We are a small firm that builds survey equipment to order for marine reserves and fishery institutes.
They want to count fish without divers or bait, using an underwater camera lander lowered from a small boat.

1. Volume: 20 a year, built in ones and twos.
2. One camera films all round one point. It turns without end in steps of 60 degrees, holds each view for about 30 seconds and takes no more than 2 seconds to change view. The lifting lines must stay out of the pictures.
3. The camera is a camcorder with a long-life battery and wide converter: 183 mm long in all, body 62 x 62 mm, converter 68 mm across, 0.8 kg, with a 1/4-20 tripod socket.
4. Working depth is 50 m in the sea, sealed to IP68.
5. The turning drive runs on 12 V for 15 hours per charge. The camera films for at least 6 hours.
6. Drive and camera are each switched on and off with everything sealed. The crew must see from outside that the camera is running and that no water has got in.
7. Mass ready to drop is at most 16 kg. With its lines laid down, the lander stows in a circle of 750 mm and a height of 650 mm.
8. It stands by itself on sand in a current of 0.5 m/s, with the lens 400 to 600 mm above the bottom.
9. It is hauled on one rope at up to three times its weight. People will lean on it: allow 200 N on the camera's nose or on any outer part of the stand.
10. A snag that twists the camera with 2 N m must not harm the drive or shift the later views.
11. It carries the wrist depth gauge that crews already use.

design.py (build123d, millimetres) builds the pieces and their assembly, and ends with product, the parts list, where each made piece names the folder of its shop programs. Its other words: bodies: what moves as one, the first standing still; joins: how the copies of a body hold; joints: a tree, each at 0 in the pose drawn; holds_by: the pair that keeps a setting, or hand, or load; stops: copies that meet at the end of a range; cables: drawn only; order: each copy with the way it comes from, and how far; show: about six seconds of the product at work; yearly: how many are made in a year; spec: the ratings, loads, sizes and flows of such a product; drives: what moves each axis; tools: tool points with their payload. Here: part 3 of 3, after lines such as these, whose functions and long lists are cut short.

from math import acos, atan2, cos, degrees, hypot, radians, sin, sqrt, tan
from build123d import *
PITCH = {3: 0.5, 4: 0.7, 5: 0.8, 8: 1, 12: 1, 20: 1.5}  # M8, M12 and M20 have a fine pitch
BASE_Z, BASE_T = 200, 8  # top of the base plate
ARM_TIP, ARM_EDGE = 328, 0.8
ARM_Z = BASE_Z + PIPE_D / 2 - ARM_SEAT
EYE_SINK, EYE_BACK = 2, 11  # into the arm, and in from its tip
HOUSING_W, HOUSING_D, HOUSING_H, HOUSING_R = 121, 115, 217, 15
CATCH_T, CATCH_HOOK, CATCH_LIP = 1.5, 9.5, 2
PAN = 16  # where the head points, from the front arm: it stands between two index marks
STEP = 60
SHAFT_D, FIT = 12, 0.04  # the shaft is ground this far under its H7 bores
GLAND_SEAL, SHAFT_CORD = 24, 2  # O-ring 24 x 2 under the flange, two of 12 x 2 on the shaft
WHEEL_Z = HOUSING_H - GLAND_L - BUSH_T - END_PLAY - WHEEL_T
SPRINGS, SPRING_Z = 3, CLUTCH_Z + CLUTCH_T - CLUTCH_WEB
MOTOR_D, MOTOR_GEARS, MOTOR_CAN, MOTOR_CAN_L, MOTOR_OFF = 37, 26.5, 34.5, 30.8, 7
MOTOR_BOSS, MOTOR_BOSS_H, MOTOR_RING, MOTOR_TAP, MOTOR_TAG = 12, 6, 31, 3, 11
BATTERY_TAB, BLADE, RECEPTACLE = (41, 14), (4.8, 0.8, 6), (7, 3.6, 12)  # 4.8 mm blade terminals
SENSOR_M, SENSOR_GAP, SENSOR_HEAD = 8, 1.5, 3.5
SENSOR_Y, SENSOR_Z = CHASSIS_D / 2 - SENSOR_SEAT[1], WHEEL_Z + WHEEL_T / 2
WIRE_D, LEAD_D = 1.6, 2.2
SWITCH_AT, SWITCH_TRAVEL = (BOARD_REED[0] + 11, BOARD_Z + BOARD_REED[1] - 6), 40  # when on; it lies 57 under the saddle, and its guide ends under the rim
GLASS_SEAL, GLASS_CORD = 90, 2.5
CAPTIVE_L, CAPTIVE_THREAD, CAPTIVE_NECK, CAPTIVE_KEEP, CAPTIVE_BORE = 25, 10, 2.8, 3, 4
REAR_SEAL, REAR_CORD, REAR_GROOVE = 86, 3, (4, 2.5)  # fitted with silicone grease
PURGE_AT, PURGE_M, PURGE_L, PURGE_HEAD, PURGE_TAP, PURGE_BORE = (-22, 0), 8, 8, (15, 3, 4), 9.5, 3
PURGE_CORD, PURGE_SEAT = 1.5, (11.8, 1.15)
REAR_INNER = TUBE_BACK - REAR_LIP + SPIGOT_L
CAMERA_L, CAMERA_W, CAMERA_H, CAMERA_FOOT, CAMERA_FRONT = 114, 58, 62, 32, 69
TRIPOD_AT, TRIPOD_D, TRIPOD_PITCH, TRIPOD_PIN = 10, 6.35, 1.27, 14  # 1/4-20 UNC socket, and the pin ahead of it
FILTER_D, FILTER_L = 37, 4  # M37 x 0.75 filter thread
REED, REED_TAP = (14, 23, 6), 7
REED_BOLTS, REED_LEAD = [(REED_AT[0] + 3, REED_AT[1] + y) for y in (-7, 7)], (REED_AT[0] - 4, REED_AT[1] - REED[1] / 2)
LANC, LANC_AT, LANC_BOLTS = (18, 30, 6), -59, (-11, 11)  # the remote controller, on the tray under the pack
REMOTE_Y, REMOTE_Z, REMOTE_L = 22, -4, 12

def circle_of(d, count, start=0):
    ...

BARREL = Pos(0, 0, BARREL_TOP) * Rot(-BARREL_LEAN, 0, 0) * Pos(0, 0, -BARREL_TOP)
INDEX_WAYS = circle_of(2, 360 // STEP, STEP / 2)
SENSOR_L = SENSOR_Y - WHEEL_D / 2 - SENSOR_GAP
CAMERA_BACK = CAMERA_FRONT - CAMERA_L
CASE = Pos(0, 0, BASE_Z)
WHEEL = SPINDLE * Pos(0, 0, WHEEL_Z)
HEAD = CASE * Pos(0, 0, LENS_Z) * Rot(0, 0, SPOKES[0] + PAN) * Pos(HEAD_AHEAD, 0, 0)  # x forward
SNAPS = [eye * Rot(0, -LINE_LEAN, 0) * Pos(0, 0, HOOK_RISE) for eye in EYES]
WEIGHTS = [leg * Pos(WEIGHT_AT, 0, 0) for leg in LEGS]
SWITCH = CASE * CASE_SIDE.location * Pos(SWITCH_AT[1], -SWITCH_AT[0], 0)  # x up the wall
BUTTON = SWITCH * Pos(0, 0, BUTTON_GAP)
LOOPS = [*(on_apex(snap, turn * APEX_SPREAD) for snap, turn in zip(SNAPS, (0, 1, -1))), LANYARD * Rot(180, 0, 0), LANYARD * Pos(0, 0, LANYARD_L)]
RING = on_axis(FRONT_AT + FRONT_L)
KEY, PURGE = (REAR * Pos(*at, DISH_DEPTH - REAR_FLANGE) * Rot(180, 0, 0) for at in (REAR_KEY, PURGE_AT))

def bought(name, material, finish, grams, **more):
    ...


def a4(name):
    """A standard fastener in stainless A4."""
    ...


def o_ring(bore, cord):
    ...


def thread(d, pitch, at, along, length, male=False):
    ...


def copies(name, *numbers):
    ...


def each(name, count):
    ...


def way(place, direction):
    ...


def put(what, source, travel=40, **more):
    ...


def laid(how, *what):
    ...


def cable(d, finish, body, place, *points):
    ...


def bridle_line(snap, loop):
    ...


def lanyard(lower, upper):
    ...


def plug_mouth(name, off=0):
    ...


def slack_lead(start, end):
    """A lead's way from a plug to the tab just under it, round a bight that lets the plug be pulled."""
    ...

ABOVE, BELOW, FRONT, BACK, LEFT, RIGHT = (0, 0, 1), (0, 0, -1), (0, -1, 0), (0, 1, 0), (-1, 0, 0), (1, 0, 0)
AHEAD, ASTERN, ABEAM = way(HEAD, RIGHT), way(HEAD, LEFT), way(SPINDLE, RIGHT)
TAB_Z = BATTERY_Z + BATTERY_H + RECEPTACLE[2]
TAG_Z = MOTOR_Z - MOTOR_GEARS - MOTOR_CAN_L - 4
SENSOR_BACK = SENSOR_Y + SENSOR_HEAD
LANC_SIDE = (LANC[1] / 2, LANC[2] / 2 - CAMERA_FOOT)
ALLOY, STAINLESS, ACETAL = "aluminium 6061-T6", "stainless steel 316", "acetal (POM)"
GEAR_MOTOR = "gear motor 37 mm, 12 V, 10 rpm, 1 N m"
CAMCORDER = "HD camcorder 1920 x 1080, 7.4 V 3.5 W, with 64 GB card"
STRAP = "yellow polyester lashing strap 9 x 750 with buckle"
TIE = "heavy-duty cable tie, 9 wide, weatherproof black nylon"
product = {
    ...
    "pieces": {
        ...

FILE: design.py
        "Catch": bought("angled catch plate for lid snap, 18 wide, 1.5 thick, stainless", STAINLESS, "stainless steel", 8),
        "Latch screw": a4("ISO7045 M3x6"),
        "Catch screw": a4("ISO7045 M3x8"),
        "Strap": bought(STRAP, "polyester webbing", "#e3e63c plastic", 7, flexible=True),
        "Strap buckle": bought(STRAP, "acetal (POM)", "black plastic", 2),
        "Cross tie": bought(TIE, "pa66", "black plastic", 4),
        "Gland seal": o_ring(GLAND_SEAL, SHAFT_CORD),
        "Gland nut": {"bought": "ISO4035 M20x1.5", "material": "brass", "finish": "nickel"},
        "Shaft seal": o_ring(SHAFT_D, SHAFT_CORD),
        # The upper bush runs in the sea, so both are of acetal, which hardly swells.
        "Bush": bought("flanged plain bush 12 x 14 x 9, flange 20, acetal with PTFE", ACETAL, "dark grey plastic", 0.77),
        "Thrust washer": bought("ptfe washer M12, 13 x 24 x 2", "ptfe", "white plastic", 1.4),
        "Clutch lining": bought("friction washer 26 x 34 x 1, resin-bonded clutch lining, friction 0.35", "phenolic friction lining", "brown plastic", 0.7),
        "Clutch spring": bought("disc spring DIN 2093 C, 16 x 8.2 x 0.4, 155 N", "spring steel 51CrV4", "blackened steel", 0.47, flexible=True),
        "Clutch shim": bought("shim ring 4 x 8 x 0.5, steel, DIN 988", "steel strip, cold rolled", "steel", 0.15),
        "Clutch washer": bought("large or penny washer ISO7093 M4, 12 x 1, stainless", STAINLESS, "stainless steel", 0.8),
        # The set screws, the clutch's screw and the motor's screws have a nylon locking patch
        "Clutch screw": a4("ISO7380 M4x6"),
        "Motor set screw": a4("ISO4026 M4x12"),
        "Wheel set screw": a4("ISO4026 M4x12"),
        "Hub set screw": a4("ISO4026 M4x12"),
        "Index magnet": {"bought": "MAGNET 4x3"},
        "Key magnet": {"bought": "MAGNET 8x5"},
        "Gear motor": bought(GEAR_MOTOR, "steel", "blackened steel", 163, threads=[thread(3, PITCH[3], (x, y - MOTOR_OFF, 0), BELOW, MOTOR_TAP) for x, y in circle_of(MOTOR_RING, 6, 30)]),
        "Gear motor shaft": bought(GEAR_MOTOR, "steel", "steel", 7),
        "Motor screw": a4("ISO7045 M3x8"),
        "Mount screw": a4("ISO4762 M4x40"),
        "Dowel": bought("half-length grooved pin 3 x 10, ISO 8745", STAINLESS, "stainless steel", 0.55),
        "Index sensor": bought("Hall sensor M8 x 1, 5 V 5 mA, open collector, with lead", STAINLESS, "stainless steel", 8, threads=[thread(SENSOR_M, PITCH[SENSOR_M], (0, 0, 0), BELOW, SENSOR_L, True)]),
        "Side screw": a4("ISO7380 M4x12"),
        "Battery": bought("lithium iron phosphate battery 12.8 V 1.5 Ah, 97 x 48 x 52, with protection, 3 A", "ABS", "#24272b plastic", 210),
        "Battery receptacle": bought("insulated blade receptacle 4.8 x 0.8, 10 A", "brass", "red plastic", 0.6),
        "Battery tie": bought("releasable cable tie 4.8 x 300, nylon, 220 N", "pa66", "white plastic", 2),
        "Board spacer": bought("round spacer M3 x 5, bore 3.2, outside 6, nylon", "pa66", "white plastic", 0.12),
        "Board screw": a4("ISO7045 M3x16"),
        "Board nut": a4("ISO10511 M3"),
        "Battery plug": bought("JST VH 2-way side-entry header with plug, 10 A", "pa66", "white plastic", 1.5),

        "Motor plug": bought("JST XH 2-way side-entry header with plug, 3 A", "pa66", "white plastic", 0.8),
        "Sensor plug": bought("JST PH 3-way side-entry header with plug, 2 A", "pa66", "white plastic", 0.5),
        "Hub screw": a4("ISO4762 M4x12"),
        "Front clamp": bought("worm-drive hose clamp 90-110 x 12, stainless", STAINLESS, "stainless steel", 38, flexible=True),
        "Rear clamp": bought("worm-drive hose clamp 100-130 x 12, stainless", STAINLESS, "stainless steel", 42, flexible=True),
        "Window": bought("toughened glass disc 98 x 10, edges ground", "glass", "clear", 188),
        "Window seal": o_ring(GLASS_SEAL, GLASS_CORD),
        "Front insert": a4("INSERT M4x8"),
        "Front washer": a4("ISO7089 M4"),
        "Front screw": a4("ISO4762 M4x16"),
        "Rear seal": o_ring(REAR_SEAL, REAR_CORD),
        "Vent plug": bought("screw plug M8 x 1 for an O-ring, collar 15, hexagon socket 4, stainless", STAINLESS, "stainless steel", 7, threads=[thread(PURGE_M, PITCH[PURGE_M], (0, 0, 0), BELOW, PURGE_L, True)]),
        "Vent seal": o_ring(PURGE_M, PURGE_CORD),
        # The bolts bite with the lid 11 out, and draw both O-rings in. They run in PTFE paste, and are turned from behind only.
        "Rear bolt": bought("captive socket cap screw M4 x 25, thread 10 long, stainless A4", STAINLESS, "stainless steel", 2.7,
                            threads=[thread(4, PITCH[4], (0, 0, CAPTIVE_THREAD - CAPTIVE_L), BELOW, CAPTIVE_THREAD, True)]),
        "Tray screw": a4("ISO4762 M4x16"),
        "Tray pin": bought("half-length grooved pin 4 x 10, ISO 8745", STAINLESS, "stainless steel", 1),
        "Tripod screw": bought("tripod screw 1/4-20 UNC x 8", STAINLESS, "stainless steel", 4, threads=[thread(TRIPOD_D, TRIPOD_PITCH, (0, 0, 0), BELOW, 8, True)]),
        "Battery contact": bought(CAMCORDER, "brass", "brass", 0.2),
        "Camcorder": bought(CAMCORDER, "ABS", "#b8bec4 plastic", 400, threads=[thread(TRIPOD_D, TRIPOD_PITCH, (TRIPOD_AT, 0, -CAMERA_FOOT), ABOVE, 6.5), thread(FILTER_D, 0.75, (CAMERA_FRONT, 0, 0), LEFT, FILTER_L + 1)]),
        "Camcorder battery": bought("camcorder battery pack 7.4 V 3.7 Ah, 58 x 32 x 45, lithium-ion, with protection and thermistor", "ABS", "dark grey plastic", 190),
        "Wide converter": bought("wide-angle converter lens 0.6 x, M37 x 0.75", "glass", "#1c3f9a plastic", 170, threads=[thread(FILTER_D, 0.75, (0, 0, 0), BELOW, FILTER_L, True)]),
        "Desiccant": bought("self-adhesive silica gel sachet 5 g", "paper", "white plastic", 5),
        "Reed switch": bought("reed switch in a flat case 23 x 14 x 6, 10 to 15 AT, 10 W, with lead", "ABS", "black plastic", 4),
        "Reed screw": a4("ISO7045 M3x12"),
        "Remote controller": bought("LANC remote controller with a contact input, 30 x 18 x 6, fed from the socket, 5 mA", "ABS", "black plastic", 5),
        "Controller screw": a4("ISO7045 M3x12"),
        "Remote plug": bought("jack plug 2.5 mm, three poles", "brass", "black plastic", 2),
    },
    "bodies": {
        "frame": ["Base plate-1"],
        "switch": ["Switch button-1", "Switch ring-1", "Switch magnet-1"],
        "drive": ["Gear motor shaft-1", "Coupling-1", "Motor set screw-1", "Coupling slider-1", "Clutch plate-1", "Clutch lining-1"],
        "head": [
            "Shaft-1", *each("Clutch spring", SPRINGS), "Clutch shim-1", "Clutch washer-1", "Clutch screw-1", "Index wheel-1", "Wheel set screw-1", *each("Index magnet", 6),
            "Hub-1", "Hub set screw-1", *each("Hub screw", 4), "Saddle-1", "Saddle buffer-1", "Front clamp-1", "Rear clamp-1", "Camera tube-1",
            "Front collar-1", *each("Front insert", 6), "Window-1", *each("Window seal", 2), "Front ring-1", *each("Front washer", 6), *each("Front screw", 6),
            "Rear collar-1", "Rear lid-1", *each("Rear seal", 2), *each("Rear bolt", 3), "Vent plug-1", "Vent seal-1", "Magnet key-1", "Key magnet-1",
            "Tray-1", *each("Tray screw", 2), "Tray pin-1", "Tripod screw-1", "Camcorder-1", *each("Battery contact", 2), "Camcorder battery-1", "Wide converter-1", "Desiccant-1",
            "Reed switch-1", *each("Reed screw", 2), "Remote controller-1", *each("Controller screw", 2), "Remote plug-1",
        ],
    },
    "joins": [
        # The stand is TIG welded in a jig with 5356 rod. Each arm has a 5 mm fillet along both sides of its lap, across its root and under it at the plate's rim.
        *[[f"{a}-{k}", b.format(k), "weld"] for k in (1, 2, 3) for a, b in (("Arm", "Base plate-1"), ("Leg", "Base plate-1"), ("Lifting eye", "Arm-{}"), ("Weight plate", "Leg-{}"))],
        *[[f"Weight tie-{k}", f"{name}-{k}", "tie"] for k in (1, 2, 3) for name in ("Weight", "Ballast sheet", "Leg")],
        *[[f"Snap hook-{k}", f"Lifting eye-{k}", "linked"] for k in (1, 2, 3)],
        # The gauge's strap and the two yellow straps are buckled
        ["Depth gauge-1", "Arm-1", "tie"],
        *[[f"Strap-{k}", name, "tie"] for k in (1, 2) for name in ("Base plate-1", "Lid-1", "Cross tie-1")],
        *[[name, "Gland-1", "press"] for name in each("Bush", 2)],
        *[[name, "Index wheel-1", "glue"] for name in each("Index magnet", 6)],
        *[[name, "Motor mount-1", "press"] for name in each("Dowel", 2)],
        ["Key magnet-1", "Magnet key-1", "glue"],
        ["Switch magnet-1", "Switch button-1", "glue"],
        # The guide is bonded with an elastic polyurethane, which follows the wall as it bows.
        ["Switch guide-1", "Case-1", "glue"],
        ["Clutch lining-1", "Clutch plate-1", "glue"],
        ["Saddle buffer-1", "Saddle-1", "glue"],
        # The lid's inserts are pressed in hot; those of the acrylic collar are set in epoxy.
        *[[name, "Lid-1", "press"] for name in (*each("Catch insert", 4), *each("Mount insert", 4))],
        *[[name, "Front collar-1", "glue"] for name in each("Front insert", 6)],
        *[["Battery tie-1", name, "tie"] for name in ("Battery-1", "Battery cradle-1")],
        *[[f"{name} plug-1", "Control board-1", "solder"] for name in ("Battery", "Motor", "Sensor")],
        # Tube and front collar are annealed, joined with two-part acrylic cement, and annealed again.
        ["Front collar-1", "Camera tube-1", "glue"],
        # The rear collar is then bedded in an elastic marine adhesive; the lid, screwed on, centres it while that cures.
        ["Rear collar-1", "Camera tube-1", "glue"],
        # The worms are tightened to 1.5 N m and no more: the clamps' full torque would craze the acrylic.
        *[[clamp, name, "clamp"] for clamp in ("Front clamp-1", "Rear clamp-1") for name in ("Camera tube-1", "Saddle-1")],
        ["Tray pin-1", "Tray-1", "press"],
        # Contact springs hold the jack plug and the receptacles, which pull off by hand
        ["Remote plug-1", "Camcorder-1", "press"],
        *[[name, "Battery-1", "press"] for name in each("Battery receptacle", 2)],
        ["Camcorder battery-1", "Camcorder-1", "snap"],
        ["Desiccant-1", "Camcorder-1", "glue"],
    ],
    "joints": [
        {"name": "pan", "type": "hinge", "on": "frame", "moves": "drive", "at": [0, 0, BASE_Z + HOUSING_H], "axis": [0, 0, 1]},
        {"name": "clutch", "type": "hinge", "on": "drive", "moves": "head", "at": [0, 0, BASE_Z + WHEEL_Z], "axis": [0, 0, 1], "holds_by": ["Clutch spring-1", "Clutch plate-1"]},
        {"name": "switch", "type": "slide", "on": "frame", "moves": "switch", "at": list(BUTTON.position), "axis": way(SWITCH, RIGHT), "range": [-SWITCH_TRAVEL, 0], "holds_by": ["Switch ring-1", "Switch guide-1"]},
    ],
    "stops": [{"joint": "switch", "at": at, "between": ["Switch button-1", "Switch guide-1"]} for at in (-SWITCH_TRAVEL, 0)],
    # The clutch passes 0.8 to 0.9, less than the gearbox's 1; gearbox and seals hold the head.
    "drives": [{"joint": "pan", "by": ["Gear motor-1", "Gear motor shaft-1"], "rated": 0.8, "peak": 0.9, "speed": 60, "brake": False}],
    "tools": [{"on": "Tray-1", "at": list(RING.position), "payload_kg": 0.8}],
    # Rails. 12 V, 2 A at stall: Battery, two 0.5 mm2 wires to J1, self-resetting fuse F1, series diode D1, main switch Q1, which reed SW1 (15 to 20 AT) turns on while the Switch button is up.
    #        5 V, 15 mA: regulator U1 on the board, for the timer U2 and the Index sensor.
    #        7.4 V, 0.5 A: the Camcorder's own battery, which also feeds the Remote controller; no cable crosses the pan joint.
    # Gear motor: low-side switch Q2 with flyback diode D2, two 0.33 mm2 (AWG 22) wires from J2. U2 stops it after 5 s without an index mark, or at 0.5 A in shunt R10.
    # Index sensor: input PB4 of U2, three-core lead to J3.
    # Stop: sliding the Switch button down cuts the 12 V rail.
    # Reed switch in the head: two wires to the Remote controller, which sends wake and record when it shuts, stop and sleep when it opens, by a three-core lead to the LANC socket.
    # The Battery keeps its leads and is charged through their keyed plug, out of the case, with its own lithium iron phosphate charger.
    # The three bridle lines end on the Apex ring, which the Float holds up; the boat's line is tied through their three upper eyes, so that ring and lanyard bear only the float.
    "cables": [
        *[bridle_line(snap, loop) for snap, loop in zip(SNAPS, LOOPS)],
        lanyard(*LOOPS[-2:]),
        cable(WIRE_D, "black plastic", "frame", CASE, *slack_lead(plug_mouth("battery", 2), (*BATTERY_TAB, TAB_Z))),
        cable(WIRE_D, "red plastic", "frame", CASE, (plug_mouth("battery", -2), BELOW), ((47, -2, 104), FRONT), ((BATTERY_TAB[0], -BATTERY_TAB[1], TAB_Z), BELOW)),
        *[cable(WIRE_D, colour, "frame", CASE, (plug_mouth("motor", side * 1.25), BELOW), ((35, side * 3, 96), (-1, 0, -1)), ((20, side * 9, TAG_Z), LEFT), ((MOTOR_OFF + 1.5, side * MOTOR_TAG, TAG_Z), LEFT))
          for side, colour in ((-1, "red plastic"), (1, "black plastic"))],
        cable(LEAD_D, "grey plastic", "frame", CASE, ((0, SENSOR_BACK, SENSOR_Z), BACK), ((0, SENSOR_BACK + 7, SENSOR_Z - 7), BELOW), ((14, 41, 125), (0.5, 0, -1)),
              ((30, 40, 106), RIGHT), ((38, 26, 104), FRONT), ((44, 4, 98), FRONT), (plug_mouth("sensor"), ABOVE)),
        *[cable(WIRE_D, "black plastic", "head", HEAD * Pos(side, 0, 0), ((REAR_INNER + REED[2] / 2, *REED_LEAD), BELOW), ((LANC_AT - 14, 26, -22), (1, 0, -1)), ((LANC_AT - 5, *LANC_SIDE), FRONT))
          for side in (-1.5, 1.5)],
        cable(LEAD_D, "black plastic", "head", HEAD, ((LANC_AT + 5, *LANC_SIDE), BACK), ((LANC_AT - 2, 28, -23), (-1, 0, 0.5)), ((LANC_AT - 9, REMOTE_Y + 3, REMOTE_Z - 9), ABOVE),
              ((CAMERA_BACK - REMOTE_L, REMOTE_Y, REMOTE_Z), RIGHT)),
    ],
    "order": [
        put("Base plate-1", ABOVE),
        put(each("Arm", 3), ABOVE),
        put(each("Leg", 3), BELOW),
        put(each("Lifting eye", 3), ABOVE),
        *[put(f"Weight plate-{k + 1}", way(place, ABOVE)) for k, place in enumerate(WEIGHTS)],
        # The shaft's O-rings are pinched and let spring into their grooves
        {"group": "gland", "steps": [put("Gland-1", ABOVE), laid("threaded", *each("Shaft seal", 2)), put("Bush-1", ABOVE), put("Bush-2", BELOW)]},
        {"group": "wheel", "steps": [put("Index wheel-1", ABOVE), *[put(f"Index magnet-{k + 1}", way(WHEEL, (x, y, 0)), 10) for k, (x, y) in enumerate(INDEX_WAYS)]]},
        {"group": "drive", "steps": [
            put("Motor mount-1", ABOVE), put(each("Dowel", 2), ABOVE), put(["Gear motor-1", "Gear motor shaft-1"], BELOW), put(each("Motor screw", 4), ABOVE, 60),
            put("Coupling-1", ABOVE, 50), put("Motor set screw-1", ABEAM), put("Coupling slider-1", ABOVE), put("Index sensor-1", BACK)]},
        {"group": "board", "steps": [put("Control board-1", RIGHT), put(["Battery plug-1", "Motor plug-1", "Sensor plug-1"], RIGHT)]},
        {"group": "panel", "steps": [put("Side plate-2", RIGHT), put(each("Board spacer", 4), RIGHT), put("@board", RIGHT), put(each("Board screw", 4), RIGHT), put(each("Board nut", 4), LEFT)]},
        {"group": "cradle", "steps": [put("Battery cradle-1", ABOVE), put("Battery pad-1", ABOVE, 60), put("Battery-1", ABOVE, 60), laid("tied", "Battery tie-1"),
                                      put(each("Battery receptacle", 2), ABOVE)]},
        {"group": "key", "steps": [put("Magnet key-1", ABOVE), put("Key magnet-1", way(KEY, BELOW))]},
        {"group": "switch", "steps": [put("Switch button-1", RIGHT), put("Switch magnet-1", way(SWITCH, BELOW)), put("Switch ring-1", way(SWITCH, ABOVE)), put("Switch guide-1", way(SWITCH, ABOVE))]},
        {"group": "clutch", "steps": [put("Clutch plate-1", ABOVE), put("Clutch lining-1", ABOVE)]},
        {"group": "works", "steps": [
            put("Lid-1", ABOVE), put(each("Mount insert", 4), BELOW), put(each("Catch insert", 4), ABOVE),
            put("Gland seal-1", ABOVE), put("@gland", ABOVE), put("Gland nut-1", BELOW), put("Thrust washer-1", ABOVE), put("Shaft-1", ABOVE, 70),
            put("@wheel", BELOW), put("Wheel set screw-1", ABEAM), put("@clutch", BELOW),
            *[put(name, BELOW) for name in each("Clutch spring", SPRINGS)], put("Clutch shim-1", BELOW), put("Clutch washer-1", BELOW), put("Clutch screw-1", BELOW),
            put("@drive", BELOW), put(each("Mount screw", 4), BELOW, 60),
            put("Side plate-1", LEFT), put(copies("Side screw", 1, 2, 3, 4), LEFT), put("@cradle", RIGHT, 110), put(copies("Side screw", 9, 10, 11, 12), LEFT),
            put("@panel", RIGHT), put(copies("Side screw", 5, 6, 7, 8, 13, 14, 15, 16), RIGHT), put("Lid seal-1", BELOW, 200),
            put(each("Catch shim", 2), ABOVE), put(each("Catch", 2), ABOVE), put(each("Catch screw", 4), ABOVE)]},
        {"group": "motor housing", "steps": [
            put("Case-1", ABOVE), put("@switch", RIGHT), put("@works", ABOVE, 210),
            *[step for k, out in ((1, FRONT), (2, BACK)) for step in (
                {"put": [f"Latch {part}-{k}" for part in ("base", "lever", "bail", "lock")], "path": [[0, 0, CATCH_LIP + 0.2], list(Vector(out) * 30)]},
                put(copies("Latch screw", 2 * k - 1, 2 * k), out))]]},
        put("@motor housing", ABOVE, 60),
        laid("tied", *each("Strap", 2)),
        put(each("Strap buckle", 2), ABOVE),
        laid("tied", "Cross tie-1"),
        {"group": "camera", "steps": [
            put("Rear lid-1", ASTERN), put(each("Rear seal", 2), AHEAD), put("Reed switch-1", AHEAD), put(each("Reed screw", 2), AHEAD), put("Tray-1", AHEAD), put(each("Tray screw", 2), AHEAD),
            put("Tray pin-1", ABOVE), put("Remote controller-1", ABOVE, 90), put(each("Controller screw", 2), ABOVE, 90),
            put(["Camcorder-1", *each("Battery contact", 2)], ABOVE, 90), put("Tripod screw-1", BELOW), put("Wide converter-1", AHEAD),
            put("Remote plug-1", ASTERN, 12), put("Camcorder battery-1", ABOVE, 80), put("Desiccant-1", ABOVE), put("@key", ASTERN)]},
        {"group": "camera housing", "steps": [
            put("Camera tube-1", ABOVE), put("Front collar-1", AHEAD), put("Rear collar-1", ASTERN), put(each("Front insert", 6), AHEAD),
            put("Window seal-1", AHEAD), put("Window-1", AHEAD), put("Window seal-2", AHEAD),
            put("Front ring-1", AHEAD), put(each("Front washer", 6), AHEAD), put(each("Front screw", 6), AHEAD),
            put("@camera", ASTERN, 210), put(each("Rear bolt", 3), ASTERN), put("Vent seal-1", ASTERN), put("Vent plug-1", ASTERN)]},
        {"group": "head", "steps": [
            put("Saddle-1", ABOVE), put("Saddle buffer-1", AHEAD), put("Hub-1", BELOW), put(each("Hub screw", 4), ABOVE), put("@camera housing", ABOVE), laid("opened", "Front clamp-1", "Rear clamp-1")]},
        put("@head", ABOVE),
        put("Hub set screw-1", ABEAM),
        *[put(f"Ballast sheet-{k + 1}", way(place, ABOVE)) for k, place in enumerate(WEIGHTS)],
        *[put(f"Weight-{k + 1}", way(place, ABOVE)) for k, place in enumerate(WEIGHTS)],
        laid("tied", *each("Weight tie", 3)),
        laid("tied", "Depth gauge-1"),
        # The gauge comes with its cap and each snap with its bolt, which is only slid back to hook it on
        put("Gauge cap-1", LEFT, 10),
        *[step for k, place in enumerate(SNAPS, 1) for step in ({"put": [f"Snap hook-{k}"], "path": [way(place, (0, 0, -4)), way(place, (0, 25, 0))]}, put(f"Snap bolt-{k}", way(place * BARREL, FRONT), 15))],
        put("Apex ring-1", ABOVE),
        put("Float-1", ABOVE),
        laid("threaded", *each("Crimp sleeve", 8)),
    ],
    "show": [{"move": {"pan": STEP / 2 - PAN + k * STEP}, "seconds": seconds} for k in range(360 // STEP + 1) for seconds in (1 if k else 0.3, 0.2)],
    # Volts and hours are the drive's. The camcorder films 7 h on its own pack and card, a day's drops; both are changed at the rear lid. Working depth 50 m.
    "spec": {"grams": 14000, "volts": 12, "run_hours": 15, "ip": 68, "mates": [["Tripod screw-1", "1/4-20"]],
             # Hauled aboard at three times its weight; the drive at its limit; a hand leaning on the nose or on an arm.
             "loads": [*[{"on": f"Lifting eye-{k}", "newtons": 150, "way": way(place, ABOVE)} for k, place in enumerate(SNAPS, 1)], {"joint": "pan", "newton_metres": 2},
                       {"on": "Front ring-1", "newtons": 200, "way": list(BELOW)}, {"on": "Arm-1", "newtons": 200, "way": list(BELOW), "at": [0, EYE_BACK - ARM_TIP, ARM_Z]}]},
}
